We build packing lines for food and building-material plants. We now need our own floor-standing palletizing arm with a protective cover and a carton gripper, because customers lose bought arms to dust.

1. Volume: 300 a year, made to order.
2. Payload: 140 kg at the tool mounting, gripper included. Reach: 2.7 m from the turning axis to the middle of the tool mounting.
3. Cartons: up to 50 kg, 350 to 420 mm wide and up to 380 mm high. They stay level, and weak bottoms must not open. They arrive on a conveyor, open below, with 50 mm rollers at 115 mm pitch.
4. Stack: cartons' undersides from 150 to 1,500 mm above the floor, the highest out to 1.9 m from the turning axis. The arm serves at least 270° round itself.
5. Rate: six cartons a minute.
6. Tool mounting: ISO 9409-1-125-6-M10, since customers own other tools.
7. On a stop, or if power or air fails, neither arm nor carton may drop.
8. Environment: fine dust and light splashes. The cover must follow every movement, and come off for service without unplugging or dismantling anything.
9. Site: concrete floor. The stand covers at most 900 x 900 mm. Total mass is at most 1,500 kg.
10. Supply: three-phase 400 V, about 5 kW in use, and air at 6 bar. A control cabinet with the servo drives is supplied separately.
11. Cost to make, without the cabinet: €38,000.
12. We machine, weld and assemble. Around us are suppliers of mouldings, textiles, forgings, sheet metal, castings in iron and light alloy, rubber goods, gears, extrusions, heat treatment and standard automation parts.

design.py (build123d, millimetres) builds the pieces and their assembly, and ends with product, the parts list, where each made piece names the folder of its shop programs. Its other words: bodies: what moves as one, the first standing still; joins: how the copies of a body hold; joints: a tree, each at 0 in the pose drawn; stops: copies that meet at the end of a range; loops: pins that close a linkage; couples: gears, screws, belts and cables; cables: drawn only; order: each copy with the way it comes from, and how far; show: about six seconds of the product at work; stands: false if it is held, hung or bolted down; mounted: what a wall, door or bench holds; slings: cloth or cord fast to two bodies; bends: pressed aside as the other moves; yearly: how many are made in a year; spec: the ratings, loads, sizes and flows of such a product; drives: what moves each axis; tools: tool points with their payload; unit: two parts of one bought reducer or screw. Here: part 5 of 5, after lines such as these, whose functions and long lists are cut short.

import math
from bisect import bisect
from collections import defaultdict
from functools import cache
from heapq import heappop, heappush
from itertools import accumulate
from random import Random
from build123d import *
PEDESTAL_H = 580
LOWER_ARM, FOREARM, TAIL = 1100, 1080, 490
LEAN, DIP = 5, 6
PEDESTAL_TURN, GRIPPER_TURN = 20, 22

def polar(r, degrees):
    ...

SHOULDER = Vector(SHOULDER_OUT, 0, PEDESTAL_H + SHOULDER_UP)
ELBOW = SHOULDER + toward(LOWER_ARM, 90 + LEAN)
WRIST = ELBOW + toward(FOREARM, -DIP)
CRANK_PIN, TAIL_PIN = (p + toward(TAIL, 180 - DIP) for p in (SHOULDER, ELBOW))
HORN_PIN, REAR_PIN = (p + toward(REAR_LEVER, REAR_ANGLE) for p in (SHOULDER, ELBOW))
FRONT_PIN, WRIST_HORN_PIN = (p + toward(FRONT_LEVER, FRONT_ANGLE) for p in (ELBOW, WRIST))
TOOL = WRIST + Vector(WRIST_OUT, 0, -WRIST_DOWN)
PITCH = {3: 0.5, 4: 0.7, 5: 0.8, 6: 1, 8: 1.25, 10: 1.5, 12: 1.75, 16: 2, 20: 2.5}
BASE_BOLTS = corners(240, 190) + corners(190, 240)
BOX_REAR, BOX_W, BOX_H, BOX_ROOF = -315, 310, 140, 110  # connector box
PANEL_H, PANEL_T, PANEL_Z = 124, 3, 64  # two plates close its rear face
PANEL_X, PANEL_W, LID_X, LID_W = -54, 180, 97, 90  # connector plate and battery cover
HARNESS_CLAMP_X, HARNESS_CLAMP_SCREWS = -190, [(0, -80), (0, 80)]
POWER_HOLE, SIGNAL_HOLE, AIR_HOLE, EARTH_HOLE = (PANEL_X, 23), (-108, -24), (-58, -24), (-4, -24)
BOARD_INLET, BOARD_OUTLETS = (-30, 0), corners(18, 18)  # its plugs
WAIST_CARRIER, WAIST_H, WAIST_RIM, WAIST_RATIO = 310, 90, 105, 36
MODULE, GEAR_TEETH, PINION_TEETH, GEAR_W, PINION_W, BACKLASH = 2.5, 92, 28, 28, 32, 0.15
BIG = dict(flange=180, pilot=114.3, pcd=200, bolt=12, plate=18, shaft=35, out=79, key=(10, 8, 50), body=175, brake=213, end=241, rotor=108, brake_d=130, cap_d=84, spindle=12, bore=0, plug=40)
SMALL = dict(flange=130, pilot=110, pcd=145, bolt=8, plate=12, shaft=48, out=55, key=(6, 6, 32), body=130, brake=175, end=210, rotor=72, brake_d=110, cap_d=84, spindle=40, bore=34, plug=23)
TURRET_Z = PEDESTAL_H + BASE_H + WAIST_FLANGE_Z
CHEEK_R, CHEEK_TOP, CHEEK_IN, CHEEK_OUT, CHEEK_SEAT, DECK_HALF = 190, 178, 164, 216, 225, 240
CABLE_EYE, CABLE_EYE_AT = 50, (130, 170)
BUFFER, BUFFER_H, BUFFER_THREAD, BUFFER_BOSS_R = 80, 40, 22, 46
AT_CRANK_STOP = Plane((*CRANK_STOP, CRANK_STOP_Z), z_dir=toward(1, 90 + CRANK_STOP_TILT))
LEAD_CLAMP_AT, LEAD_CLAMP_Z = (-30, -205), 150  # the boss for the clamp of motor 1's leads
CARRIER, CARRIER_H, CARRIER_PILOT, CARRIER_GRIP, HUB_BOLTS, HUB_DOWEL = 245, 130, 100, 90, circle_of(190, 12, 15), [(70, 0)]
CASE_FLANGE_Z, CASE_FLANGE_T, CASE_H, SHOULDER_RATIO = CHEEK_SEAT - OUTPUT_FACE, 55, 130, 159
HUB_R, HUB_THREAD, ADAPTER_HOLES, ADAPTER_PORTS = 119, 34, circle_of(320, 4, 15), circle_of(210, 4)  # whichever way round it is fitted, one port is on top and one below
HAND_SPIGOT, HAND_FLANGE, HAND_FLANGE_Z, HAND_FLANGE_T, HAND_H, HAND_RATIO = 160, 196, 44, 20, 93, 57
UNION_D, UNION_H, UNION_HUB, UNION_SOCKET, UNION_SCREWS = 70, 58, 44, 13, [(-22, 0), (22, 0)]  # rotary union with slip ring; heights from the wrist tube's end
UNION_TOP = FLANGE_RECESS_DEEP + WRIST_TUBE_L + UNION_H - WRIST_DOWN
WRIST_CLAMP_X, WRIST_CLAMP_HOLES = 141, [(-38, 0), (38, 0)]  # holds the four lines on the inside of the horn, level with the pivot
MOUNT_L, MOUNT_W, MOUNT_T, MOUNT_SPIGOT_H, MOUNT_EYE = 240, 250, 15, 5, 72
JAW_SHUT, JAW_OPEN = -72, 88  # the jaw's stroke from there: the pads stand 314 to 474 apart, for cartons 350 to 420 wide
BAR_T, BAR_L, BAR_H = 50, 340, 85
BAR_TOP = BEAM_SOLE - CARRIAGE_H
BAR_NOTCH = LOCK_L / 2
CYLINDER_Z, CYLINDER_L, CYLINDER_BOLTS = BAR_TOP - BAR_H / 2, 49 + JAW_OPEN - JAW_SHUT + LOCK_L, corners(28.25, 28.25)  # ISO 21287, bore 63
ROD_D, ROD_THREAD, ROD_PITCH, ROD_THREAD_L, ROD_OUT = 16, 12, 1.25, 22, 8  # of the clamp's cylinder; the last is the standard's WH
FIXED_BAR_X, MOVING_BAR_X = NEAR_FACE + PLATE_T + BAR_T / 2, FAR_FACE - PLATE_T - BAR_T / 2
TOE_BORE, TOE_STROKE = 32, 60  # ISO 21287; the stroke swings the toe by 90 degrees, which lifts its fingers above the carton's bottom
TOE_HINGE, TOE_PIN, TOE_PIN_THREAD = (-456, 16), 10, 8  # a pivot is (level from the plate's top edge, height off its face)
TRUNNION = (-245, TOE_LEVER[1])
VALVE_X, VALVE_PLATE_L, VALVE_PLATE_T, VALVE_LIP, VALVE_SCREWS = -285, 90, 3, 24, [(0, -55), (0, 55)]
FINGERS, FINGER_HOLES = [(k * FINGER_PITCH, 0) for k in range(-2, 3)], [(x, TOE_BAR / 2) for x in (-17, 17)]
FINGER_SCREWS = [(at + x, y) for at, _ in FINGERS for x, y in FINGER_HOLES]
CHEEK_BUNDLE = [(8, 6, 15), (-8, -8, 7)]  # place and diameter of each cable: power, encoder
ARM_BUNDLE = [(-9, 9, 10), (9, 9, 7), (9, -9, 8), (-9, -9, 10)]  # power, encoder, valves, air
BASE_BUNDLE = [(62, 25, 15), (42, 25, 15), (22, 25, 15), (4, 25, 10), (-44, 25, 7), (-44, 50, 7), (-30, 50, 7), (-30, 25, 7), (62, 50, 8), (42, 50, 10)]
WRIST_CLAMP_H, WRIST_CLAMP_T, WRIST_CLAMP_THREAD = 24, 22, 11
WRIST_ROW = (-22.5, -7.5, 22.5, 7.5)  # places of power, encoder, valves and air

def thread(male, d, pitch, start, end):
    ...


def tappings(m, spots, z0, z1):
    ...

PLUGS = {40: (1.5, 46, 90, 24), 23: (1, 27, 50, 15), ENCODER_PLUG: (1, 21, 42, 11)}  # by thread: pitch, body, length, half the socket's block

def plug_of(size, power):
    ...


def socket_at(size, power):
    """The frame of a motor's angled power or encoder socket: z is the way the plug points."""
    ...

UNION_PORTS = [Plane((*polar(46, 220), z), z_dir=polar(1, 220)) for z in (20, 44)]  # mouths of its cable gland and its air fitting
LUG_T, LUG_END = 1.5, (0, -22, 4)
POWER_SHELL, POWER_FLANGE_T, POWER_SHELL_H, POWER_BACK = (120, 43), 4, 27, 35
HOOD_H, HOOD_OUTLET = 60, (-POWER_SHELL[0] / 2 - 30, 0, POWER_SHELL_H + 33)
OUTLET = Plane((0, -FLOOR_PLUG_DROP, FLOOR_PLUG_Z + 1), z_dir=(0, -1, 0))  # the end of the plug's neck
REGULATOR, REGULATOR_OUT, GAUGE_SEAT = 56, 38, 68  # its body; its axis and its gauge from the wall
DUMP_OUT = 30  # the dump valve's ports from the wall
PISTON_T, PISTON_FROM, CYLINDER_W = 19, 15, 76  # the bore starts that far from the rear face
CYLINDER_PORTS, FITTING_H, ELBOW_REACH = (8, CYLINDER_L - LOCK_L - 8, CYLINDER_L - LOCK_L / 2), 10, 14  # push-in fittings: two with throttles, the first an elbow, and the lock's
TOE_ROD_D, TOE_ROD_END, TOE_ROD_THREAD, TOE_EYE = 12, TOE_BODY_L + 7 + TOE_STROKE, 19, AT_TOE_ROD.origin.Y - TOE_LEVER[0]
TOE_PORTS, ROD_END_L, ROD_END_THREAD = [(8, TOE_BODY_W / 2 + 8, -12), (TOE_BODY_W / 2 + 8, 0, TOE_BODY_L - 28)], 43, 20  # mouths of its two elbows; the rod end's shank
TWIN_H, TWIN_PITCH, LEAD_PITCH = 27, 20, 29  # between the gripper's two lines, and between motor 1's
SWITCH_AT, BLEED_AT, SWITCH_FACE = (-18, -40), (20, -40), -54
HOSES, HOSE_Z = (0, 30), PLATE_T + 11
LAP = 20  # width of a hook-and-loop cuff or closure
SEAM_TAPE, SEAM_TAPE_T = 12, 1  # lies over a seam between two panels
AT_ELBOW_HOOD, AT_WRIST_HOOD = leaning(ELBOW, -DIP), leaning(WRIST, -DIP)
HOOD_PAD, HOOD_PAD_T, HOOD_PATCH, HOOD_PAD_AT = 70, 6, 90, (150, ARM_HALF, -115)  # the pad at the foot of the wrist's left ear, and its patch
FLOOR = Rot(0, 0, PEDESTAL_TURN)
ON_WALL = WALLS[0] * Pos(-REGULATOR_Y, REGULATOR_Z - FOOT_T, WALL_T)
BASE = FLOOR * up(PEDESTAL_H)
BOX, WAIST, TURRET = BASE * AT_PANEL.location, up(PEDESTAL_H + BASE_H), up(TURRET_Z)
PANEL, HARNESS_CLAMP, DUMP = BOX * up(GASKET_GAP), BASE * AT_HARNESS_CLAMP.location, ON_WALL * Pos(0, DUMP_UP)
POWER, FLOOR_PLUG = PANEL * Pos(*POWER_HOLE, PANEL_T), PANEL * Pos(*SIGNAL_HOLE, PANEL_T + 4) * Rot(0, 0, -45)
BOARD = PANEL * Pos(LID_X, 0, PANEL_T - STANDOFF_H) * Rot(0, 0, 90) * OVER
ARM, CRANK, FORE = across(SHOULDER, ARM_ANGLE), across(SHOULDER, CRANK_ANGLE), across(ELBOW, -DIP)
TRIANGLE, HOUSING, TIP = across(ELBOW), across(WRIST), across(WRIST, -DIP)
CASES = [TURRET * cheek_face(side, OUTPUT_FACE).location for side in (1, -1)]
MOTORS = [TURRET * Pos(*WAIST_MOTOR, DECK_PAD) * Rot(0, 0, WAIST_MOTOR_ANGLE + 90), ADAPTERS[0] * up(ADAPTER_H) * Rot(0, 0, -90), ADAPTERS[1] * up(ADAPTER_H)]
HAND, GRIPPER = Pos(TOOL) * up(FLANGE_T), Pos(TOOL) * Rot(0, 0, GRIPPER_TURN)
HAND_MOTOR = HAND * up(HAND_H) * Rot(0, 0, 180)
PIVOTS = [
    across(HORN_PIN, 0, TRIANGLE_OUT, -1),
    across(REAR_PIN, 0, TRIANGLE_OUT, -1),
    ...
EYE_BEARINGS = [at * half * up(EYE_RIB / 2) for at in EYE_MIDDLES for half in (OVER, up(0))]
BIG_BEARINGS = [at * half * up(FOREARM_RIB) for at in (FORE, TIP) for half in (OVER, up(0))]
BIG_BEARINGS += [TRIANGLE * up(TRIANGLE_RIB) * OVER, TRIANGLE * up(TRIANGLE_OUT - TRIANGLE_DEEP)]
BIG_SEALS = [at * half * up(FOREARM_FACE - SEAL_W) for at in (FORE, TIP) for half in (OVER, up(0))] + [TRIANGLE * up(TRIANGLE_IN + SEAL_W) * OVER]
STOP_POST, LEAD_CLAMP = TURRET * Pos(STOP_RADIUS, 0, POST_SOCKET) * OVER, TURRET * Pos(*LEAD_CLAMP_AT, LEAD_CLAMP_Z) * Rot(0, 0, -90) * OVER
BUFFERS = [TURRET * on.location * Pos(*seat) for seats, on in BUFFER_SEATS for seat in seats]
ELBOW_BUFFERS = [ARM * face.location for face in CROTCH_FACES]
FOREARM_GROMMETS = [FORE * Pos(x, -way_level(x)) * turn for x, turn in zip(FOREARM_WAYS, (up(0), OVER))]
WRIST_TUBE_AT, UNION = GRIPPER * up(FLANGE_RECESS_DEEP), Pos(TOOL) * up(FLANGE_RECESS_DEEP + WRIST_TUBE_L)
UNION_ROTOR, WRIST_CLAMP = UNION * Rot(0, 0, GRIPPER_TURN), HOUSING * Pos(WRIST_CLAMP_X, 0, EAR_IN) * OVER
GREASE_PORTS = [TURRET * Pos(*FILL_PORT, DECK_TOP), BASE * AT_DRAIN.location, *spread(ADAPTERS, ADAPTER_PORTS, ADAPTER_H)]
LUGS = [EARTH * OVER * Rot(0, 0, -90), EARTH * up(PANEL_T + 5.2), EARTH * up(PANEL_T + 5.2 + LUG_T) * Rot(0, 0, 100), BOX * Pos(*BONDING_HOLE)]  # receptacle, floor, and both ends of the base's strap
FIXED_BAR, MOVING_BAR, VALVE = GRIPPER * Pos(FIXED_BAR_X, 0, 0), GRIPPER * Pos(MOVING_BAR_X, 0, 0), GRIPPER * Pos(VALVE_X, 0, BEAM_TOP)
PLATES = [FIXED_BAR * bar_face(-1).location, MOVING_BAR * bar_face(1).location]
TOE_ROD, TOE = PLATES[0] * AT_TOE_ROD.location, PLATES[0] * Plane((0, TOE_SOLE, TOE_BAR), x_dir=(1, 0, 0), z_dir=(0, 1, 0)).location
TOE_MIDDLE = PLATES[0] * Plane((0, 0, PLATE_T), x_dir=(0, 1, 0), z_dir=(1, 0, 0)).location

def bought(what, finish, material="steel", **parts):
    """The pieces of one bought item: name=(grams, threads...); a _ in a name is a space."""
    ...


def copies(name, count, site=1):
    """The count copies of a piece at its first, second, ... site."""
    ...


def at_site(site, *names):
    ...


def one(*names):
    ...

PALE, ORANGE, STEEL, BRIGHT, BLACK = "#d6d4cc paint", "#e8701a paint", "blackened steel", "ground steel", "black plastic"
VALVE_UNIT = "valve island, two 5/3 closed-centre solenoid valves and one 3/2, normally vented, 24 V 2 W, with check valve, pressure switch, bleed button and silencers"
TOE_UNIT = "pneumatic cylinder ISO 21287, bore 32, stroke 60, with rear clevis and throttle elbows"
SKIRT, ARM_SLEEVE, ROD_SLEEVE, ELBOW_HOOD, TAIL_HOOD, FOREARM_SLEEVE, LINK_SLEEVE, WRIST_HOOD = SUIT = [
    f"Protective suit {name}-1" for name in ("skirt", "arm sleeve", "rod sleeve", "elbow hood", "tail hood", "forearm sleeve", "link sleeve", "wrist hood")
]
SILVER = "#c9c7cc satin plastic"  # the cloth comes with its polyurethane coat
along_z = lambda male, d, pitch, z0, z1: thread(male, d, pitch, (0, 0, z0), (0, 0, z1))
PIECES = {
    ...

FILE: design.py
    **bought(TOE_UNIT, "chrome", Toe_piston=(115, along_z(True, 10, ROD_PITCH, TOE_ROD_END, TOE_ROD_END + TOE_ROD_THREAD))),
    **bought("twin hose clamp for 8 mm tube", BLACK, "PA6", Hose_clamp=(110,)),
    **bought(VALVE_UNIT, "light grey paint", "aluminium", Valve_island=(700, *tappings(5, VALVE_SCREWS, 0, -12))),
    **bought(VALVE_UNIT, BLACK, "PA6", Valve_coil=(110,)),
}
PIECES["Floor anchor"]["hosted"] = True  # its host is the concrete floor, where it is bonded 170 deep
PIECES["Moving jaw bar"]["threads"] = [thread(False, ROD_THREAD, ROD_PITCH, (BAR_NOTCH - BAR_T / 2, 0, CYLINDER_Z), (BAR_T / 2, 0, CYLINDER_Z))]
PIECES["Turret"]["threads"] = [thread(False, 12, PITCH[12], AT_CRANK_STOP.origin, AT_CRANK_STOP.offset(-BUFFER_THREAD).origin)]
PINS = copies("Pivot pin", 4) + copies("Rod pin", 2)


def motor(n):
    return at_site(n, "Motor frame", "Motor stator", "Motor brake", "Motor encoder")


def pivot_pin(n):
    """What stands still with the boss at pivot n."""
    return [PINS[n - 1]] + rod_bush_at(n) + at_site(n, "Pivot spacer", "Pivot end plate", "End screw") + copies("Pivot screw", 3, n) + copies("Pivot bearing cone", 2, n)


def rod_bush_at(n):
    return [f"Rod bush-{n - 4}"] * (n > 4)


def eye_seals(n):
    """An eye in a clevis has a seal on each side; the others have a cap on their free side."""
    return [f"Pivot seal-{n}"] + [f"Pivot seal-{n + 2}"] * (n > 4)


def eye_cap_at(n):
    return [f"Pivot cap-{n}"] * (n <= 4)


def pivot_eye(n):
    return eye_seals(n) + eye_cap_at(n) + copies("Pivot bearing cup", 2, n)


HAND_MOTOR_CASE = one("Wrist motor frame", "Wrist motor stator", "Wrist motor brake", "Wrist motor encoder")
BODIES = {
    "ground": [],
    "turret": one("Turret", "Cable tube", "Waist reducer case") + copies("Turret screw", 12) + copies("Tube screw", 3) + copies("Buffer", len(BUFFERS)) + copies("Tube bushing", 2) + motor(1) + motor(2) + motor(3)
    + ["Cable clamp screw-2"] + one("Lead clamp", "Stop post", "Stop sleeve", "Stop screw", "Waist O-ring", "Tube O-ring") + copies("Case O-ring", 2) + one("Grease plug") + copies("Grease plug", 10)[2:] + copies("Cheek grommet", 2)
    + copies("Motor screw", 12) + copies("Power plug", 3) + copies("Encoder plug", 3) + copies("Shoulder reducer case", 2) + copies("Motor adapter", 2) + copies("O-ring", 3) + copies("Case screw", 24) + pivot_pin(1),
    "centre gear": one("Centre gear", "Gear seal", "Waist reducer input") + copies("Gear screw", 6),
    "rotor 1": one("Motor rotor", "Motor key", "Pinion", "End washer", "Lock washer", "Pinion screw"),
    "rotor 2": at_site(2, "Motor rotor", "Motor key", "Lock washer") + one("Shoulder reducer input", "Input screw"),
    "rotor 3": at_site(3, "Motor rotor", "Motor key", "Lock washer") + at_site(2, "Shoulder reducer input", "Input screw"),
    "lower arm": one("Lower arm", "Arm grommet", "Shoulder reducer carrier", "Hub O-ring", "Stub axle", "Crank bearing inner ring", "Elbow axle", "Elbow bush", "Forearm spacer", "Triangle spacer", "Axle end plate")
    + ["End screw-7", "Reducer dowel-2"] + copies("Elbow buffer", 2) + copies("Hub screw", len(HUB_BOLTS)) + copies("Axle screw", 4) + copies("Axle bearing cone", 2) + copies("Axle bearing cone", 2, 3),
    "crank": one("Crank", "Crank bearing outer ring", "Counterweight") + at_site(2, "Shoulder reducer carrier", "Hub O-ring") + copies("Hub screw", len(HUB_BOLTS), 2) + copies("Weight screw", 3) + ["Reducer dowel-3"] + pivot_pin(5),
    "drive rod": one("Drive rod") + pivot_eye(5) + pivot_eye(6),
    "forearm": one("Forearm") + copies("Forearm grommet", 2) + copies("Axle bearing cup", 4) + copies("Axle seal", 4) + pivot_pin(6),
    "lower link": one("Lower link") + pivot_eye(1) + pivot_eye(2),
    "triangle": one("Elbow triangle", "Axle cap") + copies("Axle bearing cup", 2, 3) + ["Axle seal-5"] + pivot_pin(2) + pivot_pin(3),
    "upper link": one("Upper link") + pivot_eye(3) + pivot_eye(4),
    "wrist": one("Wrist housing", "Wrist axle", "Wrist bush", "Wrist reducer case", "Wrist power plug") + HAND_MOTOR_CASE + ["Forearm spacer-2", "Axle end plate-2", "End screw-8", "Encoder plug-4"] + copies("Axle screw", 4, 2)
    + copies("Axle bearing cone", 2, 2) + copies("Wrist case screw", 8) + copies("Wrist motor screw", 4) + pivot_pin(4) + one("Rotary union case", "Union stay", "Wrist clamp")
    + [copy for name in ("Union screw", "Stay screw", "Wrist clamp screw", "Wrist grease plug") for copy in copies(name, 2)],
    "rotor 4": one("Wrist motor rotor", "Wrist motor key", "Wrist reducer input", "Wrist input screw"),
    "gripper": one("Wrist reducer carrier", "Tool flange", "Flange dowel", "Wrist dowel", "Wrist tube", "Wrist bushing", "Rotary union rotor", "Union set screw", "Mount plate", "Cable clamp", "Cable clamp screw", "Fixed jaw bar", "Clamp cylinder", "Clamp plate", "Clamp pad", "Hose clamp", "Valve plate", "Valve island")
    + [copy for name, count in {"Flange screw": 8, "Mount screw": 6, "Beam": 2, "Beam cap": 4, "Beam screw": 4, "T-nut M8": 10, "T-nut M5": 12, "Rail": 2, "Rail screw": 12, "Fixed bar screw": 4, "Cylinder screw": 4,
                                "Plate washer": 4, "Plate screw": 4, "Toe cylinder screw": 2, "Toe bracket": 1, "Toe bush": 2,
                                "Hose clamp screw": 2, "Valve plate screw": 2, "Valve coil": 2, "Valve screw": 2}.items() for copy in copies(name, count)],
    "jaw": one("Moving jaw bar", "Clamp piston", "Piston nut") + at_site(2, "Clamp plate", "Clamp pad") + copies("Carriage", 4) + copies("Saddle", 2) + copies("Carriage screw", 16)
    + copies("Moving bar screw", 4) + copies("Plate washer", 4, 2) + copies("Plate screw", 4, 2),
    "toe cylinder": one("Toe cylinder") + at_site(3, "Toe pin", "Toe nut"),
    "toe piston": one("Toe piston", "Rod end", "Rod end nut"),
    "toe": one("Toe", "Right toe lever", "Left toe lever") + copies("Toe finger", len(FINGERS)) + copies("Toe finger screw", len(FINGER_SCREWS)) + copies("Toe pin", 2) + copies("Toe nut", 2),
}

WALL_COPIES = one("Pedestal rear wall") + copies("Pedestal wall", 3)
EYES = ["Lower link-1"] * 2 + ["Upper link-1"] * 2 + ["Drive rod-1"] * 2
JOINS = [
    # MAG fillet welds, 8 mm legs
    *[[wall, other, "weld"] for k, wall in enumerate(WALL_COPIES) for other in ("Foot plate-1", "Top plate-1", WALL_COPIES[k - 1])],
    *[[gusset, other, "weld"] for k, gusset in enumerate(copies("Gusset", 8)) for other in ("Foot plate-1", WALL_COPIES[k // 2])],
    *[[dowel, "Top plate-1", "press"] for dowel in copies("Base dowel", 2)],
    *[[standoff, "Battery cover-1", "press"] for standoff in copies("Standoff", 4)],
    *[[part, eye, "press"] for n, eye in enumerate(EYES, 1) for part in pivot_eye(n)],
    *[[part, "Forearm-1", "press"] for part in copies("Axle bearing cup", 4) + copies("Axle seal", 4)],
    *[[part, "Elbow triangle-1", "press"] for part in copies("Axle bearing cup", 2, 3) + ["Axle seal-5", "Axle cap-1"]],
    *[[cap, f"Beam-{k % 2 + 1}", "press"] for k, cap in enumerate(copies("Beam cap", 4))],
    *[[f"Clamp pad-{n}", f"Clamp plate-{n}", "glue"] for n in (1, 2)],
    ["Stub axle-1", "Lower arm-1", "press"],
    ["Crank bearing outer ring-1", "Crank-1", "press"],
    ["Crank bearing inner ring-1", "Stub axle-1", "press"],
    ["Flange dowel-1", "Tool flange-1", "press"],
    ["Gear seal-1", "Centre gear-1", "press"],
    ["Stop sleeve-1", "Stop post-1", "press"],
    ["Wrist dowel-1", "Tool flange-1", "press"],
    ["Wrist tube-1", "Tool flange-1", "glue"],  # retaining compound
    *[[dowel, casting, "press"] for dowel, casting in zip(copies("Reducer dowel", 3), one("Base", "Lower arm", "Crank"))],
    *[[bushing, "Cable tube-1", "press"] for bushing in copies("Tube bushing", 2)],
    ["Wrist bushing-1", "Wrist tube-1", "press"],
    *[[bush, "Toe bracket-1", "press"] for bush in copies("Toe bush", 2)],
    *[[lever, "Toe-1", "weld"] for lever in one("Right toe lever", "Left toe lever")],  # TIG; their bores are then reamed in line
    *[[grommet, link, "press"] for grommet, link in zip(copies("Cheek grommet", 2) + one("Arm grommet") + copies("Forearm grommet", 2), one("Turret", "Turret", "Lower arm", "Forearm", "Forearm"))],
]

UP, DOWN, RIGHT, LEFT, FRONT, BACK = (0, 0, 1), (0, 0, -1), (0, -1, 0), (0, 1, 0), (1, 0, 0), (-1, 0, 0)


def spot(frame, *xyz):
    return [round(v, 3) for v in (frame * Pos(*xyz)).position]


def heading(frame, *xyz):
    return [round(v, 6) for v in ((frame * Pos(*xyz)).position - frame.position).normalized()]


def hinge(name, on, moves, at, axis=LEFT, **more):
    return {"name": name, "type": "hinge", "on": on, "moves": moves, "at": list(at), "axis": list(axis), **more}


AHEAD, ASTERN, ABEAM = heading(GRIPPER, 1, 0, 0), heading(GRIPPER, -1, 0, 0), heading(GRIPPER, 0, 1, 0)
# Axis 2 counts forward from upright, -40 to 85; axis 3 down from level, -20 to 120. The controller keeps 20 to 160 degrees between the arms, and the gripper clear of turret and pedestal.
JOINTS = [
    hinge("axis 1", "ground", "turret", WAIST.position, UP, range=[PEDESTAL_TURN - 165, PEDESTAL_TURN + 165]),
    hinge("axis 2", "turret", "lower arm", SHOULDER, range=[LEAN - 40, LEAN + 85], after={"axis 3": 22 - DIP}),
    hinge("axis 3", "turret", "crank", SHOULDER, range=[-20 - DIP, 120 - DIP], after={"axis 2": 50 + LEAN}),
    hinge("elbow", "lower arm", "forearm", ELBOW),
    hinge("crank pin", "crank", "drive rod", CRANK_PIN),
    hinge("triangle pivot", "lower arm", "triangle", ELBOW),
    hinge("horn pin", "turret", "lower link", HORN_PIN),
    hinge("wrist pivot", "forearm", "wrist", WRIST),
    hinge("front pin", "triangle", "upper link", FRONT_PIN),
    hinge("axis 4", "wrist", "gripper", TOOL, UP, range=[-300 - GRIPPER_TURN, 300 - GRIPPER_TURN]),
    hinge("centre gear", "turret", "centre gear", WAIST.position, UP),
    hinge("motor 1", "turret", "rotor 1", MOTORS[0].position, UP),
    hinge("motor 2", "turret", "rotor 2", MOTORS[1].position),
    hinge("motor 3", "turret", "rotor 3", MOTORS[2].position),
    hinge("motor 4", "wrist", "rotor 4", HAND_MOTOR.position, UP),
    {"name": "jaw", "type": "slide", "on": "gripper", "moves": "jaw", "at": spot(MOVING_BAR, 0, 0, BAR_TOP), "axis": heading(GRIPPER, 1, 0, 0), "range": [JAW_SHUT, JAW_OPEN]},
    hinge("toe trunnion", "gripper", "toe cylinder", spot(TOE_MIDDLE, *TRUNNION, 0), ABEAM),
    {"name": "toe", "type": "slide", "on": "toe cylinder", "moves": "toe piston", "at": list(TOE_ROD.position), "axis": list(UP), "range": [0, TOE_STROKE]},
    hinge("toe hinge", "gripper", "toe", spot(TOE_MIDDLE, *TOE_HINGE, 0), ABEAM),
]


def step(parts, way=None, travel=150):
    return {"put": [parts] if isinstance(parts, str) else parts, **({"from": list(way), "travel": travel} if way else {})}


def group(name, steps, way, travel):
    return [{"group": name, "steps": steps}, step("@" + name, way, travel)]


def out_of(frame, way=1):
    return heading(frame, 0, 0, way)


def bearing_pair(kind, n, frames, spacer):
    """The two bearings at site n, with the spacer between their cones."""
    first, second = (step(at_site(k, f"{kind} bearing cup", f"{kind} bearing cone"), out_of(frames[k - 1]), 60) for k in (2 * n - 1, 2 * n))
    return [first, step(spacer, second["from"], 100), second]


def link_steps(link, ends, way):
    """A link with its bearings and seals, then its two pins."""
    seals = {n: [step(seal, out_of(PIVOTS[n - 1], side), 20) for seal, side in zip(eye_seals(n), (-1, 1))] for n in ends}
    steps = group(link.lower(), [step(one(link))] + [s for n in ends for s in (*bearing_pair("Pivot", n, EYE_BEARINGS, f"Pivot spacer-{n}"), *seals[n])], way, 160)
    for n in ends:
        back, front = out_of(PIVOTS[n - 1], -1), out_of(PIVOTS[n - 1])
        steps += [step(PINS[n - 1], back, 160), step(copies("Pivot screw", 3, n), back, 50), *[step(part, front, 40) for part in rod_bush_at(n) + at_site(n, "Pivot end plate", "End screw") + eye_cap_at(n)]]
    return steps


def motor_steps(n, driver):
    """Its O-ring, a large motor with its key and what it drives, then its screws and plugs."""
    at = MOTORS[n - 1]
    steps = [step(motor(n) + [f"Motor rotor-{n}"]), step(f"Motor key-{n}", heading(at, 1, 0, 0), 20)] + [step(part, out_of(at, -1), 90) for part in driver]
    fitting = [step(f"O-ring-{n}", out_of(at), 10), *group(f"motor {n}", steps, out_of(at), 150), step(copies("Motor screw", 4, n), out_of(at), 40)]
    return fitting + [step(at_site(n, "Power plug", "Encoder plug"), heading(at, 0, -1, 0), 20)]


def tube_steps(tube, bushings, way, travel):
    return group(tube.lower(), [step(one(tube)), *[step(bushing, end, 20) for bushing, end in zip(bushings, (DOWN, UP))]], way, travel)


def toe_pin_steps(n):
    return [step(f"Toe pin-{n}", out_of(TOE_MIDDLE), 40), step(f"Toe nut-{n}", out_of(TOE_MIDDLE, -1), 15)]


def shoulder_steps(n):
    way, reducer = out_of(CASES[n - 1]), step(at_site(n, "Shoulder reducer case", "Shoulder reducer carrier"))
    return [
        step(f"Cheek grommet-{n}", way, 60), *group(f"reducer {n}", [reducer, step(f"Hub O-ring-{n}", out_of(CASES[n - 1], -1), 15)], way, 120), step(copies("Hub screw", len(HUB_BOLTS), n), way, 170),
        step(f"Case O-ring-{n}", way, 25), step(f"Motor adapter-{n}", way, 40), step(copies("Case screw", 12, n), way, 110), step(copies("Grease plug", 4 * n + 2)[-4:], way, 20),
        *motor_steps(n + 1, [f"Shoulder reducer input-{n}", f"Lock washer-{n + 1}", f"Input screw-{n}"]),
    ]


REAR = out_of(PANEL)
ORDER = [
    *group("pedestal", [step("Foot plate-1"), *[step(wall, UP, 60) for wall in WALL_COPIES], step(copies("Gusset", 8), UP, 60), step("Top plate-1", UP, 60), step(copies("Base dowel", 2), UP, 40)], None, 0),
    step(copies("Floor anchor", 12), UP, 80), step(copies("Anchor washer", 12), UP, 60), step(copies("Anchor nut", 12), UP, 60),
    step(one("Filter regulator", "Filter bowl", "Pressure gauge"), REAR, 60), step("Dump valve-1", REAR, 60), step(copies("Regulator screw", 4), REAR, 20),
    # The base is bolted to the waist reducer on the bench, where its screws lie open from below. The group is then hoisted by the turret's eyebolts.
    *group("waist", [
        step("Turret-1"),
        *group("waist reducer", [
            step(one("Waist reducer carrier", "Waist reducer case", "Waist reducer input")), step("Waist O-ring-1", UP, 30), step("Centre gear-1", UP, 30), step(copies("Gear screw", 6), UP, 40), step("Gear seal-1", UP, 30),
        ], DOWN, 90),
        step(copies("Turret screw", 12), DOWN, 60), *group("stop post", [step("Stop post-1"), step("Stop sleeve-1", UP, 200)], DOWN, 100), step("Stop screw-1", UP, 45),
        *[step(f"Buffer-{n}", out_of(at), 30) for n, at in enumerate(BUFFERS, 1)], step("Grease plug-1", UP, 20), step("Lead clamp-1", UP, 20), step("Cable clamp screw-2", UP, 45),
        *group("base", [step("Base-1"), step(one("Reducer dowel", "Drain O-ring"), UP, 30), step("Grease plug-2", out_of(GREASE_PORTS[1]), 20), step("Harness clamp-1", DOWN, 120), step(copies("Harness clamp screw", 2), DOWN, 130)], DOWN, 100),
        step(copies("Waist screw", 8), DOWN, 200),
    ], UP, 60),
    *[{"put": [f"Base bolt-{n}"], "path": [[0, 0, 65], spot(FLOOR, 2 * x, 2 * y, 0)]} for n, (x, y) in enumerate(BASE_BOLTS, 1)], step(one("Panel gasket", "Cover gasket"), REAR, 20),
    *group("connector plate", [
        step("Connector plate-1"), step(one("Power receptacle", "Receptacle", "Air bulkhead"), REAR, 45), step(copies("Receptacle screw", 4), REAR, 35), step(one("Receptacle nut", "Bulkhead nut"), out_of(BOARD), 45),
        step("Earth lug-1", out_of(BOARD), 25), step("Earth screw-1", out_of(BOARD), 30), *[step(part, REAR, 25) for part in ("Earth nut-1", "Earth lug-2", "Earth lug-3", "Earth nut-2")],
    ], REAR, 50),
    *group("battery cover", [step("Battery cover-1"), step(copies("Standoff", 4), REAR, 15), step("Encoder board-1", out_of(BOARD), 25), step(copies("Board screw", 4), out_of(BOARD), 15)], REAR, 50),
    step(copies("Panel screw", 10), REAR, 25), step("Earth lug-4", REAR, 20), step("Bonding screw-1", REAR, 20),
    step(one("Power hood", "Floor cable plug"), REAR, 25), step("Cable gland-1", heading(FLOOR_PLUG, 0, -1, 0), 15),
    step("Tube O-ring-1", UP, 10), *tube_steps("Cable tube", copies("Tube bushing", 2), UP, 220), step(copies("Tube screw", 3), UP, 25),
    *motor_steps(1, one("Pinion", "End washer", "Lock washer", "Pinion screw")),
    *group("arm and crank", [
        step("Lower arm-1"), step("Arm grommet-1", heading(ARM, -1, 0, 0), 40), step("Stub axle-1", LEFT, 40), step("Reducer dowel-2", RIGHT, 30),
        *[step(f"Elbow buffer-{n}", out_of(at), 80) for n, at in enumerate(ELBOW_BUFFERS, 1)],
        *group("crank", [step("Crank-1"), step("Reducer dowel-3", LEFT, 30), step(one("Crank bearing outer ring", "Crank bearing inner ring"), RIGHT, 30)], LEFT, 40),
    ], UP, 400),
    *shoulder_steps(1), *shoulder_steps(2),
    *group("forearm", [
        step("Forearm-1"), step(copies("Forearm grommet", 2), heading(FORE, 0, -1, 0), 25),
        *[s for n in (1, 2) for s in bearing_pair("Axle", n, BIG_BEARINGS, f"Forearm spacer-{n}")], *[step(f"Axle seal-{n}", out_of(BIG_SEALS[n - 1]), 20) for n in range(1, 5)],
    ], UP, 200),
    step("Elbow axle-1", LEFT, 320), step(copies("Axle screw", 4), LEFT, 35), step("Elbow bush-1", RIGHT, 170),
    *group("triangle", [step("Elbow triangle-1"), *bearing_pair("Axle", 3, BIG_BEARINGS, "Triangle spacer-1"), step("Axle seal-5", LEFT, 20)], RIGHT, 120),
    step("Axle end plate-1", RIGHT, 30), step("End screw-7", RIGHT, 45), step("Axle cap-1", RIGHT, 20),
    *link_steps("Drive rod", (5, 6), BACK), step("Counterweight-1", LEFT, 40), step(copies("Weight screw", 3), LEFT, 140),
    *link_steps("Lower link", (1, 2), BACK),
    *group("wrist", [
        step("Wrist housing-1"), step(one("Wrist reducer case", "Wrist reducer carrier"), DOWN, 70), step(copies("Wrist case screw", 8), DOWN, 45),
        {"group": "motor 4", "steps": [step(HAND_MOTOR_CASE + one("Wrist motor rotor")), step("Wrist motor key-1", BACK, 15), step("Wrist reducer input-1", DOWN, 60), step("Wrist input screw-1", FRONT, 15)]},
        {"put": ["@motor 4"], "path": [[0, 0, 90], [250, 0, 0]]},
        step(copies("Wrist motor screw", 4), UP, 30), step(["Wrist power plug-1", "Encoder plug-4"], UP, 20),
        *group("tool flange", [step("Tool flange-1"), step("Wrist dowel-1", UP, 20), step("Flange dowel-1", DOWN, 30)], DOWN, 20), step(copies("Flange screw", 8), DOWN, 35),
        *tube_steps("Wrist tube", one("Wrist bushing"), DOWN, 350), step("Wrist grease plug-1", FRONT, 40), step("Wrist grease plug-2", BACK, 40),
        {"put": one("Rotary union case", "Rotary union rotor"), "path": [[0, 0, 20], [120, 0, 0]]}, step("Union set screw-1", AHEAD, 15),
        step("Union stay-1", FRONT, 80), step(copies("Stay screw", 2), RIGHT, 45), step(copies("Union screw", 2), UP, 15), step("Wrist clamp-1", UP, 40), step(copies("Wrist clamp screw", 2), RIGHT, 60),
    ], FRONT, 200),
    step("Wrist axle-1", LEFT, 220), step(copies("Axle screw", 4, 2), LEFT, 35), step("Wrist bush-1", RIGHT, 70), step("Axle end plate-2", RIGHT, 20), step("End screw-8", RIGHT, 40),
    *link_steps("Upper link", (3, 4), UP),
    *group("gripper frame", [
        step(copies("Beam", 2)), step(copies("T-nut M8", 10), ASTERN, 460), step(copies("T-nut M5", 12), AHEAD, 460), step(copies("Beam cap", 2), AHEAD, 20), step(copies("Beam cap", 2, 2), ASTERN, 20),
        step("Mount plate-1", UP, 30), step(copies("Beam screw", 4), UP, 35), step("Cable clamp-1", DOWN, 20), step("Cable clamp screw-1", DOWN, 45),
        *group("valves", [step("Valve plate-1"), step(one("Valve island") + copies("Valve coil", 2), DOWN, 40), step(copies("Valve screw", 2), UP, 20)], UP, 70),
        step(copies("Valve plate screw", 2), UP, 20),
        step(copies("Rail", 2), DOWN, 30), step(copies("Rail screw", 12), DOWN, 30), step(copies("Carriage", 4), AHEAD, 400), step(copies("Saddle", 2), DOWN, 30), step(copies("Carriage screw", 16), DOWN, 40),
    ], DOWN, 60),
    step(copies("Mount screw", 6), DOWN, 110),
    *group("jaw bars", [step("Fixed jaw bar-1"), step(one("Clamp cylinder", "Clamp piston"), AHEAD, 30), step(copies("Cylinder screw", 4), ASTERN, 70), step("Piston nut-1", AHEAD, 45), step("Moving jaw bar-1", AHEAD, 40)], DOWN, 60),
    step(copies("Fixed bar screw", 4), DOWN, 140), step(copies("Moving bar screw", 4), DOWN, 90),
    *group("near plate", [
        step("Clamp plate-1"), step("Clamp pad-1", AHEAD, 20),
        *group("toe bracket", [step("Toe bracket-1"), step(copies("Toe bush", 2), out_of(TOE_MIDDLE), 20)], ASTERN, 30), step(copies("Toe cylinder screw", 2), ASTERN, 35),
        *group("toe", [
            step("Toe-1"), step(one("Right toe lever", "Left toe lever"), ASTERN, 20), step(copies("Toe finger", len(FINGERS)), DOWN, 20), step(copies("Toe finger screw", len(FINGER_SCREWS)), DOWN, 30),
        ], DOWN, 70), *toe_pin_steps(1),
        *group("toe cylinder", [step(one("Toe cylinder", "Toe piston")), step("Rod end nut-1", DOWN, 30), step("Rod end-1", DOWN, 25)], ASTERN, 70), *toe_pin_steps(3), *toe_pin_steps(2),
    ], ASTERN, 60),
    step(copies("Plate washer", 4), ASTERN, 10), step(copies("Plate screw", 4), ASTERN, 35), step("Hose clamp-1", ASTERN, 20), step(copies("Hose clamp screw", 2), ASTERN, 50),
    *group("far plate", [step("Clamp plate-2"), step("Clamp pad-2", ASTERN, 20)], DOWN, 120), step(copies("Plate washer", 4, 2), AHEAD, 10), step(copies("Plate screw", 4, 2), AHEAD, 35),
]

# Bands and a pad that are sewn into the covers hold them to the links.
BAND, PAD = (f"hook-and-loop tie band, {LAP} wide", "tie"), (f"self-adhesive hook-and-loop pad, {HOOD_PAD} across", "glue")
TIES = {
    "skirt tie-1": (BAND, "turret", "Motor brake-3", SKIRT), "arm tie-1": (BAND, "lower arm", "Lower arm-1", ARM_SLEEVE), "rod tie-1": (BAND, "drive rod", "Drive rod-1", ROD_SLEEVE),
    "forearm tie-1": (BAND, "forearm", "Forearm-1", FOREARM_SLEEVE), "link tie-1": (BAND, "upper link", "Upper link-1", LINK_SLEEVE), "link tie-2": (BAND, "upper link", "Upper link-1", LINK_SLEEVE),
    "wrist tie-1": (PAD, "wrist", "Wrist housing-1", WRIST_HOOD),
}
for name, ((what, join), body, link, cloth) in TIES.items():
    name = f"Protective suit {name}"
    PIECES[name[:-2]] = {"bought": what, "finish": SILVER, "material": "fabric", "grams": 10}
    BODIES[body].append(name)
    JOINS += [[name, link, join], [name, cloth, "sew"]]
    ORDER.append({"put": [name], "in_place": "tied"} if join == "tie" else step(name, LEFT, 20))
# The elbow hood hangs on the triangle, and its cuffs go with the two arms.
WORN_ON = {ARM_SLEEVE: "lower arm", ROD_SLEEVE: "drive rod", FOREARM_SLEEVE: "forearm", LINK_SLEEVE: "upper link", TAIL_HOOD: "forearm", SKIRT: "turret", ELBOW_HOOD: "triangle", WRIST_HOOD: "wrist"}
for cloth, body in WORN_ON.items():
    BODIES[body].append(cloth)
    ORDER.append({"put": [cloth], "in_place": "tied"})
    for kind, what in [("seam", f"seam tape, {SEAM_TAPE} wide")] * (cloth in (SKIRT, ARM_SLEEVE, ELBOW_HOOD)) + [("closure", f"hook-and-loop tape, {LAP} wide")]:
        tape = f"{cloth[:-2]} {kind}-1"
        PIECES[tape[:-2]] = {"bought": f"{what}, cut for the {cloth[:-2].removeprefix('Protective suit ')}", "finish": SILVER, "material": "fabric", "grams": 15}
        BODIES[body].append(tape)
        JOINS.append([tape, cloth, "sew"])
        ORDER.append({"put": [tape], "in_place": "tied"})
JOINS += [[SKIRT, ARM_SLEEVE, "sew"], [ELBOW_HOOD, ARM_SLEEVE, "sew"], [ELBOW_HOOD, FOREARM_SLEEVE, "sew"], [ELBOW_HOOD, TAIL_HOOD, "sew"], [WRIST_HOOD, FOREARM_SLEEVE, "sew"]]
SLINGS = [[SKIRT, "turret", "lower arm"], [ELBOW_HOOD, "forearm", "lower arm"], [WRIST_HOOD, "wrist", "forearm"]]
# The other links that swing inside a cover press its limp cloth aside, and the closure that is sewn on it.
PRESSED_BY = {
    SKIRT: one("Counterweight", "Crank", "Drive rod", "Lower link"),
    ARM_SLEEVE: one("Lower link"),
    ELBOW_HOOD: one("Lower link", "Upper link"),
    TAIL_HOOD: one("Drive rod"),
    WRIST_HOOD: one("Upper link"),
    "Protective suit skirt closure-1": one("Drive rod", "Lower arm"),
    "Protective suit elbow hood closure-1": one("Forearm", "Lower arm", "Upper link"),
    "Protective suit wrist hood closure-1": one("Upper link"),
}


def cable(d, finish, *legs, bend=0):
    """Each leg is (body, frame, corner, ...); the corners are rounded to four diameters, or to bend."""
    path = [(body, (frame * Pos(*p)).position) for body, frame, *points in legs for p in points]
    runs = [q - p for (_, p), (_, q) in zip(path, path[1:])]
    wanted = [0, *[max(bend, 4 * d) * math.tan(math.radians(u.get_angle(v)) / 2) for u, v in zip(runs, runs[1:])], 0]
    fits = [min(0.98 * run.length / (a + b), 1) for run, a, b in zip(runs, wanted, wanted[1:])]
    through = [[path[0][0], path[0][1], runs[0]]]
    for k, (body, p) in enumerate(path[1:-1], 1):
        through += [[body, p + run.normalized() * (way * wanted[k] * min(fits[k - 1 : k + 1])), run] for way, run in ((-1, runs[k - 1]), (1, runs[k]))]
    through.append([path[-1][0], path[-1][1], runs[-1]])
    return {"d": d, "finish": finish, "through": [[body, [round(v, 2) for v in p], [round(v, 4) for v in run.normalized()]] for body, p, run in through]}


def into_plug(body, at, size, power, lead=55):
    length = PLUGS[plug_of(size, power)][2]
    return body, at * socket_at(size, power).location, (0, 0, length + lead), (0, 0, length)

def service_loop(n):
    """Encoder line n lies in a fold beside and under the harness clamp, so that the battery cover comes 200 mm out with its plugs in."""
    across, high = (math.copysign(4.5, v) for v in BOARD_OUTLETS[n - 4][::-1])
    side, depth, _ = BASE_BUNDLE[n]
    return [(-250, -116 - across, 74 + high), (-150 + high, -116 - across, 74 + high), (-150 + high, -116 - across, 21 - high), (-274 - high, side, 18 - high), (-262 - 3 * high, side, BOX_ROOF + 6 - depth), (HARNESS_CLAMP_X - 25, side, BOX_ROOF - depth)]


def up_the_tube(n, slot, height):
    """Line n from the back of its plate, through the harness clamp, and up the cable tube at one of ten places round its wall."""
    (x, y), (side, depth, _) = polar(24, 36 * slot), BASE_BUNDLE[n]
    rear, level = (BASE.inverse() * PANEL * Pos(*LINE_STARTS[n])).position, BOX_ROOF - depth
    slack = service_loop(n) if LINE_STARTS[n] in BOARD_PLUGS else [(HARNESS_CLAMP_X - 35, side, level)]
    along = [tuple(rear), tuple(rear + Vector(20, 0, 0)), *slack, (HARNESS_CLAMP_X + 45, side, level)]
    return ("ground", BASE, *along), ("ground", TURRET, (x, y, PEDESTAL_H + level - TURRET_Z)), ("turret", TURRET, (x, y, height))


def through_cheek(side, n, inside, *arch):
    """Over a free arch above the tube, down beside it, and along the cheek at y = inside to the grommet."""
    x, z = CABLE_EYE_AT[0] + CHEEK_BUNDLE[n][0], CABLE_EYE_AT[1] + CHEEK_BUNDLE[n][1]
    return "turret", TURRET, *arch, (*arch[-1][:2], z), (x, -side * inside, z), (x, -side * (CHEEK_OUT + 70), z)


def along_the_arm(n):
    """A loop under the shoulder, slack waves in the lower arm's hollow, a loop in its fork, half a turn in the forearm's hollow, and a loop under the wrist pivot to the clamp; n is the place in the bundle."""
    (u, v, _), (way_in, way_out) = ARM_BUNDLE[n], (at * Rot(0, 0, 45) for at in FOREARM_GROMMETS)
    waves, row = [(x, u + 45 * (-1) ** k, -v) for k, x in enumerate(range(55, 500, 145))], WRIST_ROW[n]
    return (
        ("turret", TURRET, (110 + u, v, 290 + u), (150 + u, v, 135 + u), (272 - u, v, 135 + u)),
        ("lower arm", ARM, (-HUB_R - 40, u, -v), (-50, u, -v), *waves, (LOWER_ARM - 460, 8 + u, -v), (LOWER_ARM - 330, 8 + u, -v), (LOWER_ARM - 205, 70 + u, -v), (LOWER_ARM - 100 + u, 35 + u, -v), (LOWER_ARM - 170 + u, -55, -v)),
        ("forearm", way_in, (-70, u, -v), (90, u, -v)),
        *[("forearm", FORE * Pos(x, y) * Rot(turn, 0, 0), (0, u, -v)) for x, y, turn in ((480, 20, 60), (700, -15, 120))],
        ("forearm", way_out, (-75, u, -v), (70, u, -v)),
        ("wrist", HOUSING, (-38, -131 - u, v - 48), (45, -165 - u, v - 44), (WRIST_CLAMP_X - 14 + row, -150 - row / 2, 47 + v)),
        ("wrist", WRIST_CLAMP, (row, 60, WRIST_CLAMP_H / 2)),
    )


def over_to_plug(n, power, lead):
    """From the wrist's clamp in a fixed arch to motor 4."""
    plug = into_plug("wrist", HAND_MOTOR, SMALL, power, lead)
    level = (WRIST_CLAMP.inverse() * plug[1] * Pos(*plug[2])).position.Y
    return ("wrist", WRIST_CLAMP, (WRIST_ROW[n], level, WRIST_CLAMP_H / 2)), plug


def into_union(n):
    port = UNION_PORTS[n - 2]
    return ("wrist", WRIST_CLAMP, (WRIST_ROW[n], UNION_H - UNION_TOP - port.origin.Z, WRIST_CLAMP_H / 2)), ("wrist", UNION, port.origin)


def from_union(way):
    """Down the wrist tube, under the mount plate and through the clamp to the valves."""
    level = -MOUNT_T - TWIN_H / 2
    return (
        ("gripper", UNION_ROTOR, (0, -way * 6, 0)),
        ("gripper", GRIPPER, (0, -way * 6, level), (-65, -way * TWIN_PITCH / 2, level), (-150, -way * TWIN_PITCH / 2, level)),
        ("gripper", VALVE, (85, -way * 20, -8), (47, -way * 20, -8)),
    )


def through_lead_clamp(way, before, lead, height):
    """Down from a free arch above the tube, so far before the clamp, and out through it."""
    side, level = way * LEAD_PITCH / 2, -TWIN_H / 2
    return "turret", LEAD_CLAMP, (-before, side - 10, LEAD_CLAMP_Z - height), (-before, side, level), (lead, side, level)


def to_toe(port):
    x, y, z = TOE_PORTS[port]
    return "toe cylinder", TOE_ROD, (x, y, z - 45), (x, y, z)


def to_cylinder(port, y, z):
    """The first port is an elbow, which points to the moving jaw."""
    x, level = FIXED_BAR_X + BAR_T / 2 - BAR_NOTCH + CYLINDER_PORTS[port], CYLINDER_Z + CYLINDER_W / 2 + FITTING_H
    ends = [(x, y / 2, z), (x, 0, level)] if port else [(x + 44, y, z), (x + 44, 0, level - FITTING_H / 2), (x + ELBOW_REACH, 0, level - FITTING_H / 2)]
    return "gripper", GRIPPER, (VALVE_PORTS, y, z), *ends


BLACK_CABLE, POWER_CABLE, ENCODER_CABLE, AIR_TUBE = "black rubber", "orange plastic", "green plastic", "blue plastic"
BOARD_PLUGS = [(LID_X + y, x, -18) for x, y in BOARD_OUTLETS]
POWER_PINS = [(POWER_HOLE[0] + x, POWER_HOLE[1], PANEL_T - POWER_BACK) for x in (-36, -14, 8, 30, 48)]  # motors 1 to 4, earth
LINE_STARTS = [*POWER_PINS[:4], *BOARD_PLUGS, (SIGNAL_HOLE[0] + 6, SIGNAL_HOLE[1] + 5, -11), (*AIR_HOLE, -11)]
VALVE_PORTS = VALVE_X + 35
BOARD_LOOP = [(BOARD_INLET[0], -11), (BOARD_INLET[0], -38), (6 - PANEL_Z, -85), (6 - PANEL_Z, -185)]  # the service loop of the board's own lead lies on the floor of the box
# Supply: the controller's cabinet, 3 x 400 V 25 A, holds the fuses, the four servo drivers, the brake outputs, the contactors and the stop buttons.
# A stop opens two contactors in series ahead of the drivers, and drops the 24 V of the brakes, the gripper's valves and the dump valve.
#   400 V, 3 x 16 A (41 A peak), drivers 1 to 3 -> floor power cable -> nine 70 A poles of the power receptacle -> 4 x 6 + 2 x 1 mm2 -> 70 A power plugs 1 to 3
#   400 V, 3 x 6 A (15 A peak), driver 4        -> floor power cable -> three 20 A poles -> 4 x 1.5 + 2 x 1 mm2 -> 30 A wrist power plug
#   24 V, 4 x 1 A, brake outputs                -> floor power cable -> eight 20 A poles -> the pair in each motor's power cable
#   24 V, 0.2 A, logic supply                   -> floor signal cable -> round receptacle -> encoder board J1
#   5 V, 4 x 0.1 A, encoder board; 3.6 V cell   -> J2 to J5 -> encoder plugs 1 to 4; their RS-485 pairs pass the board to drivers 1 to 4
#   24 V, 0.5 A, five outputs and three inputs  -> floor signal cable -> round receptacle -> slip ring -> valve coils, the cylinder's reed switches and the gripper's pressure switch
#   24 V, 0.1 A, safety output and one input    -> its own floor cable -> the dump valve's coil and pressure switch
#   earth, 10 mm2                               -> floor power cable -> the power receptacle's frame -> the earth core of each power cable, and the earth stud -> strap to the base
# The jaw's rod lock is freed only while the jaw travels. At a stop its 3/2 valve vents, both 5/3 valves spring to their closed centres, and the dump valve empties the supply.
# The lock's springs then hold the jaw without air, against 1,500 N, where a 50 kg carton needs 450. The bleed button and the lock's own button free it by hand.
# Under 4.5 bar the gripper's pressure switch halts the arm.
# The harness is of torsion cable for 180 degrees a metre. At axis 1 each line runs free for 0.95 m or more between its holds, which gives 174 at most.
# At axis 4 nothing twists: the air line and the valves' lead end on each side of the rotary union.
CABLES = [
    cable(25, BLACK_CABLE, ("ground", POWER, HOOD_OUTLET, (HOOD_OUTLET[0] - 80, *HOOD_OUTLET[1:])), ("ground", FLOOR, (-374, 208, 260), (-395, 235, 38), (-270, 385, 38), (-140, 480, 13), (150, 520, 13)), bend=110),
    cable(22, BLACK_CABLE, ("ground", FLOOR_PLUG, OUTLET.origin), ("ground", FLOOR, (-371, 183, 545), (-392, 178, 240), (-425, 215, 52), (-260, 385, 64), (-150, 510, 11), (150, 550, 11)), bend=110),
    cable(5, "yellow plastic", ("ground", LUGS[0], LUG_END), ("ground", PANEL, (-40, EARTH_HOLE[1], -4), (-40, EARTH_HOLE[1], -60), (*POWER_PINS[4][:2], -60), POWER_PINS[4])),
    cable(5, "yellow plastic", ("ground", LUGS[2], LUG_END), ("ground", LUGS[3], (0, LUG_END[1] - 16, LUG_END[2]), LUG_END)),
    cable(7, BLACK_CABLE, ("ground", LUGS[1], LUG_END, (0, -90, LUG_END[2])), ("ground", FLOOR, (-375, -25, 470), (-355, -30, 170), (-400, 50, 45), (-440, 200, 4), (-410, 420, 4), (-150, 560, 4), (150, 590, 4)), bend=120),
    cable(12, BLACK_CABLE, ("ground", ON_WALL, (42, 0, REGULATOR_OUT), (85, 0, REGULATOR_OUT)), ("ground", FLOOR, (-360, -60, 220), (-415, -15, 60), (-460, 140, 6), (-430, 420, 6), (-160, 585, 6), (150, 615, 6)), bend=120),
    cable(10, BLACK_CABLE, ("ground", ON_WALL, (-42, 0, REGULATOR_OUT), (-90, 0, REGULATOR_OUT)), ("ground", DUMP, (-90, 0, DUMP_OUT), (-42, 0, DUMP_OUT))),
    cable(10, BLACK_CABLE, ("ground", DUMP, (42, 0, DUMP_OUT), (85, 0, DUMP_OUT)), ("ground", PANEL, (*AIR_HOLE, 85), (*AIR_HOLE, PANEL_T + 18))),
    cable(5, BLACK_CABLE, ("ground", DUMP, (-20, -15, 2 * DUMP_OUT - 10), (-20, -15, 2 * DUMP_OUT + 20)), ("ground", FLOOR, (-412, 160, 420), (-405, 160, 240), (-440, 205, 45), (-275, 400, 45), (-150, 535, 3), (150, 572, 3)), bend=110),
    cable(8, BLACK_CABLE, ("ground", PANEL, *[(SIGNAL_HOLE[0] - 3, y, z) for y, z in BOARD_LOOP], *[(LID_X, y, z) for y, z in BOARD_LOOP[:0:-1]], (LID_X, BOARD_INLET[0], -18))),
    cable(15, POWER_CABLE, *up_the_tube(0, 7, 350), through_lead_clamp(-1, 72, 110, 350), ("turret", TURRET, (-118, -374, 210)), into_plug("turret", MOTORS[0], BIG, True, 80)),
    cable(15, POWER_CABLE, *up_the_tube(1, 9, 200), through_cheek(1, 0, 122, (28, -24, 320), (34, -122, 320)), ("turret", TURRET, (75, -460, 176)), into_plug("turret", MOTORS[1], BIG, True, 80)),
    cable(15, POWER_CABLE, *up_the_tube(2, 2, 200), through_cheek(-1, 0, 110, (-46, 42, 322), (48, 92, 322)), into_plug("turret", MOTORS[2], BIG, True, 120)),
    cable(10, POWER_CABLE, *up_the_tube(3, 0, 255), *along_the_arm(0), *over_to_plug(0, True, 50)),
    cable(7, ENCODER_CABLE, *up_the_tube(4, 6, 345), through_lead_clamp(1, 52, 70, 345), ("turret", TURRET, (-150, -285, 340)), into_plug("turret", MOTORS[0], BIG, False, 50)),
    cable(7, ENCODER_CABLE, *up_the_tube(5, 8, 300), through_cheek(1, 1, 145, (10, -145, 300)), ("turret", TURRET, (130, -535, 230)), into_plug("turret", MOTORS[1], BIG, False, 32)),
    cable(7, ENCODER_CABLE, *up_the_tube(6, 3, 170), through_cheek(-1, 1, 135, (-45, 75, 290), (10, 96, 290)), ("turret", TURRET, (190, 522, 215)), into_plug("turret", MOTORS[2], BIG, False, 25)),
    cable(7, ENCODER_CABLE, *up_the_tube(7, 1, 299), *along_the_arm(1), *over_to_plug(1, False, 34)),
    cable(8, BLACK_CABLE, *up_the_tube(8, 4, 299), *along_the_arm(2), *into_union(2)),
    cable(10, AIR_TUBE, *up_the_tube(9, 5, 281), *along_the_arm(3), *into_union(3)),
    cable(8, BLACK_CABLE, *from_union(1)),
    cable(10, AIR_TUBE, *from_union(-1)),
    cable(8, BLACK_CABLE, to_cylinder(0, 18, -52)),
    cable(8, BLACK_CABLE, to_cylinder(1, 32, -58)),
    cable(6, BLACK_CABLE, to_cylinder(2, 0, -58)),
    cable(4, BLACK_CABLE, ("gripper", GRIPPER, (VALVE_PORTS, -25, -50), (-130, -25, -50), (-130, -25, CYLINDER_Z + CYLINDER_W / 2))),
    cable(4, BLACK_CABLE, ("gripper", VALVE, (SWITCH_FACE, *SWITCH_AT), (SWITCH_FACE - 18, *SWITCH_AT), (-72, -16, 22), (-72, 20, 22), (-72, 4, -30), (-40, 2, -30))),  # the pressure switch's lead
    cable(8, BLACK_CABLE, ("gripper", PLATES[0], (HOSES[0], 35, HOSE_Z), (HOSES[0], -68, HOSE_Z), (80, -150, HOSE_Z + 40)), to_toe(0), bend=110),
    cable(8, BLACK_CABLE, ("gripper", PLATES[0], (HOSES[1], 35, HOSE_Z), (HOSES[1], -72, HOSE_Z), (140, -150, HOSE_Z + 25)), to_toe(1), bend=110),
    cable(6, BLACK_CABLE, ("wrist", AT_WRIST_HOOD.location, (364, -177, -100), (380, -205, -115), (372, -192, -180), (356, -153, -205))),  # the wrist hood's drawcord
]

product = {
    "name": "Four-axis palletizing robot in a protective suit",
    "yearly": 300,
    "pieces": PIECES,
    "bodies": BODIES,
    "joins": JOINS,
    "joints": JOINTS,
    "loops": [
        {"between": ["drive rod", "forearm"], "at": list(TAIL_PIN), "axis": list(LEFT)},
        {"between": ["lower link", "triangle"], "at": list(REAR_PIN), "axis": list(LEFT)},
        {"between": ["upper link", "wrist"], "at": list(WRIST_HORN_PIN), "axis": list(LEFT)},
        {"between": ["toe piston", "toe"], "at": spot(TOE_ROD, 0, 0, TOE_EYE), "axis": ABEAM},
    ],
    "couples": [
        {"follows": "centre gear", "drive": "axis 1", "ratio": WAIST_RATIO, "between": ["Waist reducer input-1", "Waist reducer carrier-1"], "unit": True},
        {"follows": "motor 1", "drive": "centre gear", "ratio": -GEAR_TEETH / PINION_TEETH, "between": ["Pinion-1", "Centre gear-1"]},
        {"follows": "motor 2", "drive": "axis 2", "ratio": SHOULDER_RATIO, "between": ["Shoulder reducer input-1", "Shoulder reducer carrier-1"], "unit": True},
        {"follows": "motor 3", "drive": "axis 3", "ratio": SHOULDER_RATIO, "between": ["Shoulder reducer input-2", "Shoulder reducer carrier-2"], "unit": True},
        {"follows": "motor 4", "drive": "axis 4", "ratio": HAND_RATIO, "between": ["Wrist reducer input-1", "Wrist reducer carrier-1"], "unit": True},
    ],
    # Motor torque x ratio x 0.8, within the reducers' ratings; the clamp cylinder's pull and the toe cylinder's push at 6 bar, which gives the toe 14 N m, where half a carton asks 11.
    # The parallelograms pass the forearm's moment to axis 3 and the wrist's to the turret, so axis 2 holds the load at the lower arm's length only: 3,600 N m at most.
    "drives": [
        {"joint": "axis 1", "by": ["Motor stator-1", "Motor rotor-1"], "rated": 3130, "peak": 7800, "speed": 145, "brake": True},
        {"joint": "axis 2", "by": ["Motor stator-2", "Motor rotor-2"], "rated": 4450, "peak": 11100, "speed": 113, "brake": True},
        {"joint": "axis 3", "by": ["Motor stator-3", "Motor rotor-3"], "rated": 4450, "peak": 11100, "speed": 113, "brake": True},
        {"joint": "axis 4", "by": ["Wrist motor stator-1", "Wrist motor rotor-1"], "rated": 410, "peak": 1020, "speed": 315, "brake": True},
        {"joint": "jaw", "by": ["Clamp cylinder-1", "Clamp piston-1"], "rated": 1650, "peak": 1650, "speed": 300},
        {"joint": "toe", "by": ["Toe cylinder-1", "Toe piston-1"], "rated": 480, "peak": 480, "speed": 200},
    ],
    # The hard stops stand just beyond the controller's ranges, and aren't met in use: axis 1 at 168 degrees either way, axis 2 at -42.5 and 88,
    # axis 3 at -21.5 and 120.5, and the angle between the arms at 18.5 and 161.5.
    "stops": [{"joint": joint, "at": at, "between": [f"{name} piston-1", f"{name} cylinder-1"]} for joint, name, ends in (("jaw", "Clamp", (JAW_SHUT, JAW_OPEN)), ("toe", "Toe", (0, TOE_STROKE))) for at in ends],
    # The arm's 140 kg at the flange, less the gripper. This clamp is for cartons of 50 kg, which its pads hold 3.7 times over.
    "tools": [{"on": "Tool flange-1", "at": list(TOOL), "payload_kg": 95}],
    "slings": SLINGS,
    "bends": [[cloth, link] for cloth, links in PRESSED_BY.items() for link in links],
    "cables": CABLES,
    "order": ORDER,
    "show": [
        {"move": {"axis 2": 18, "axis 3": 9, "jaw": JAW_OPEN, "toe": TOE_STROKE}, "seconds": 1.2},
        {"move": {"jaw": JAW_SHUT, "toe": 0}, "seconds": 0.5},
        {"move": {"axis 2": 0, "axis 3": -12}, "seconds": 1},
        {"move": {"axis 1": -90, "axis 4": 90}, "seconds": 1.3},
        {"move": {"axis 2": 22, "axis 3": 8, "toe": TOE_STROKE}, "seconds": 1},
        {"move": {"jaw": JAW_OPEN}, "seconds": 0.4},
        {"move": {"axis 1": 0, "axis 2": 0, "axis 3": 0, "axis 4": 0, "jaw": 0, "toe": 0}, "seconds": 1.6},
    ],
    # It is anchored, and works inside the fence of a cell whose gate stops it.
    "stands": False,
    "mounted": one("Foot plate") + copies("Floor anchor", 12),
    "spec": {
        "grams": 1290000, "volts": 400, "watts": 5000, "mates": [["Tool flange-1", "PCD 125"]],
        "loads": [{"on": "Clamp pad-1", "newtons": 1650, "way": ASTERN}, {"on": "Clamp pad-2", "newtons": 1650, "way": AHEAD}, {"on": "Toe-1", "newtons": 245, "way": list(DOWN)}],
    },
}
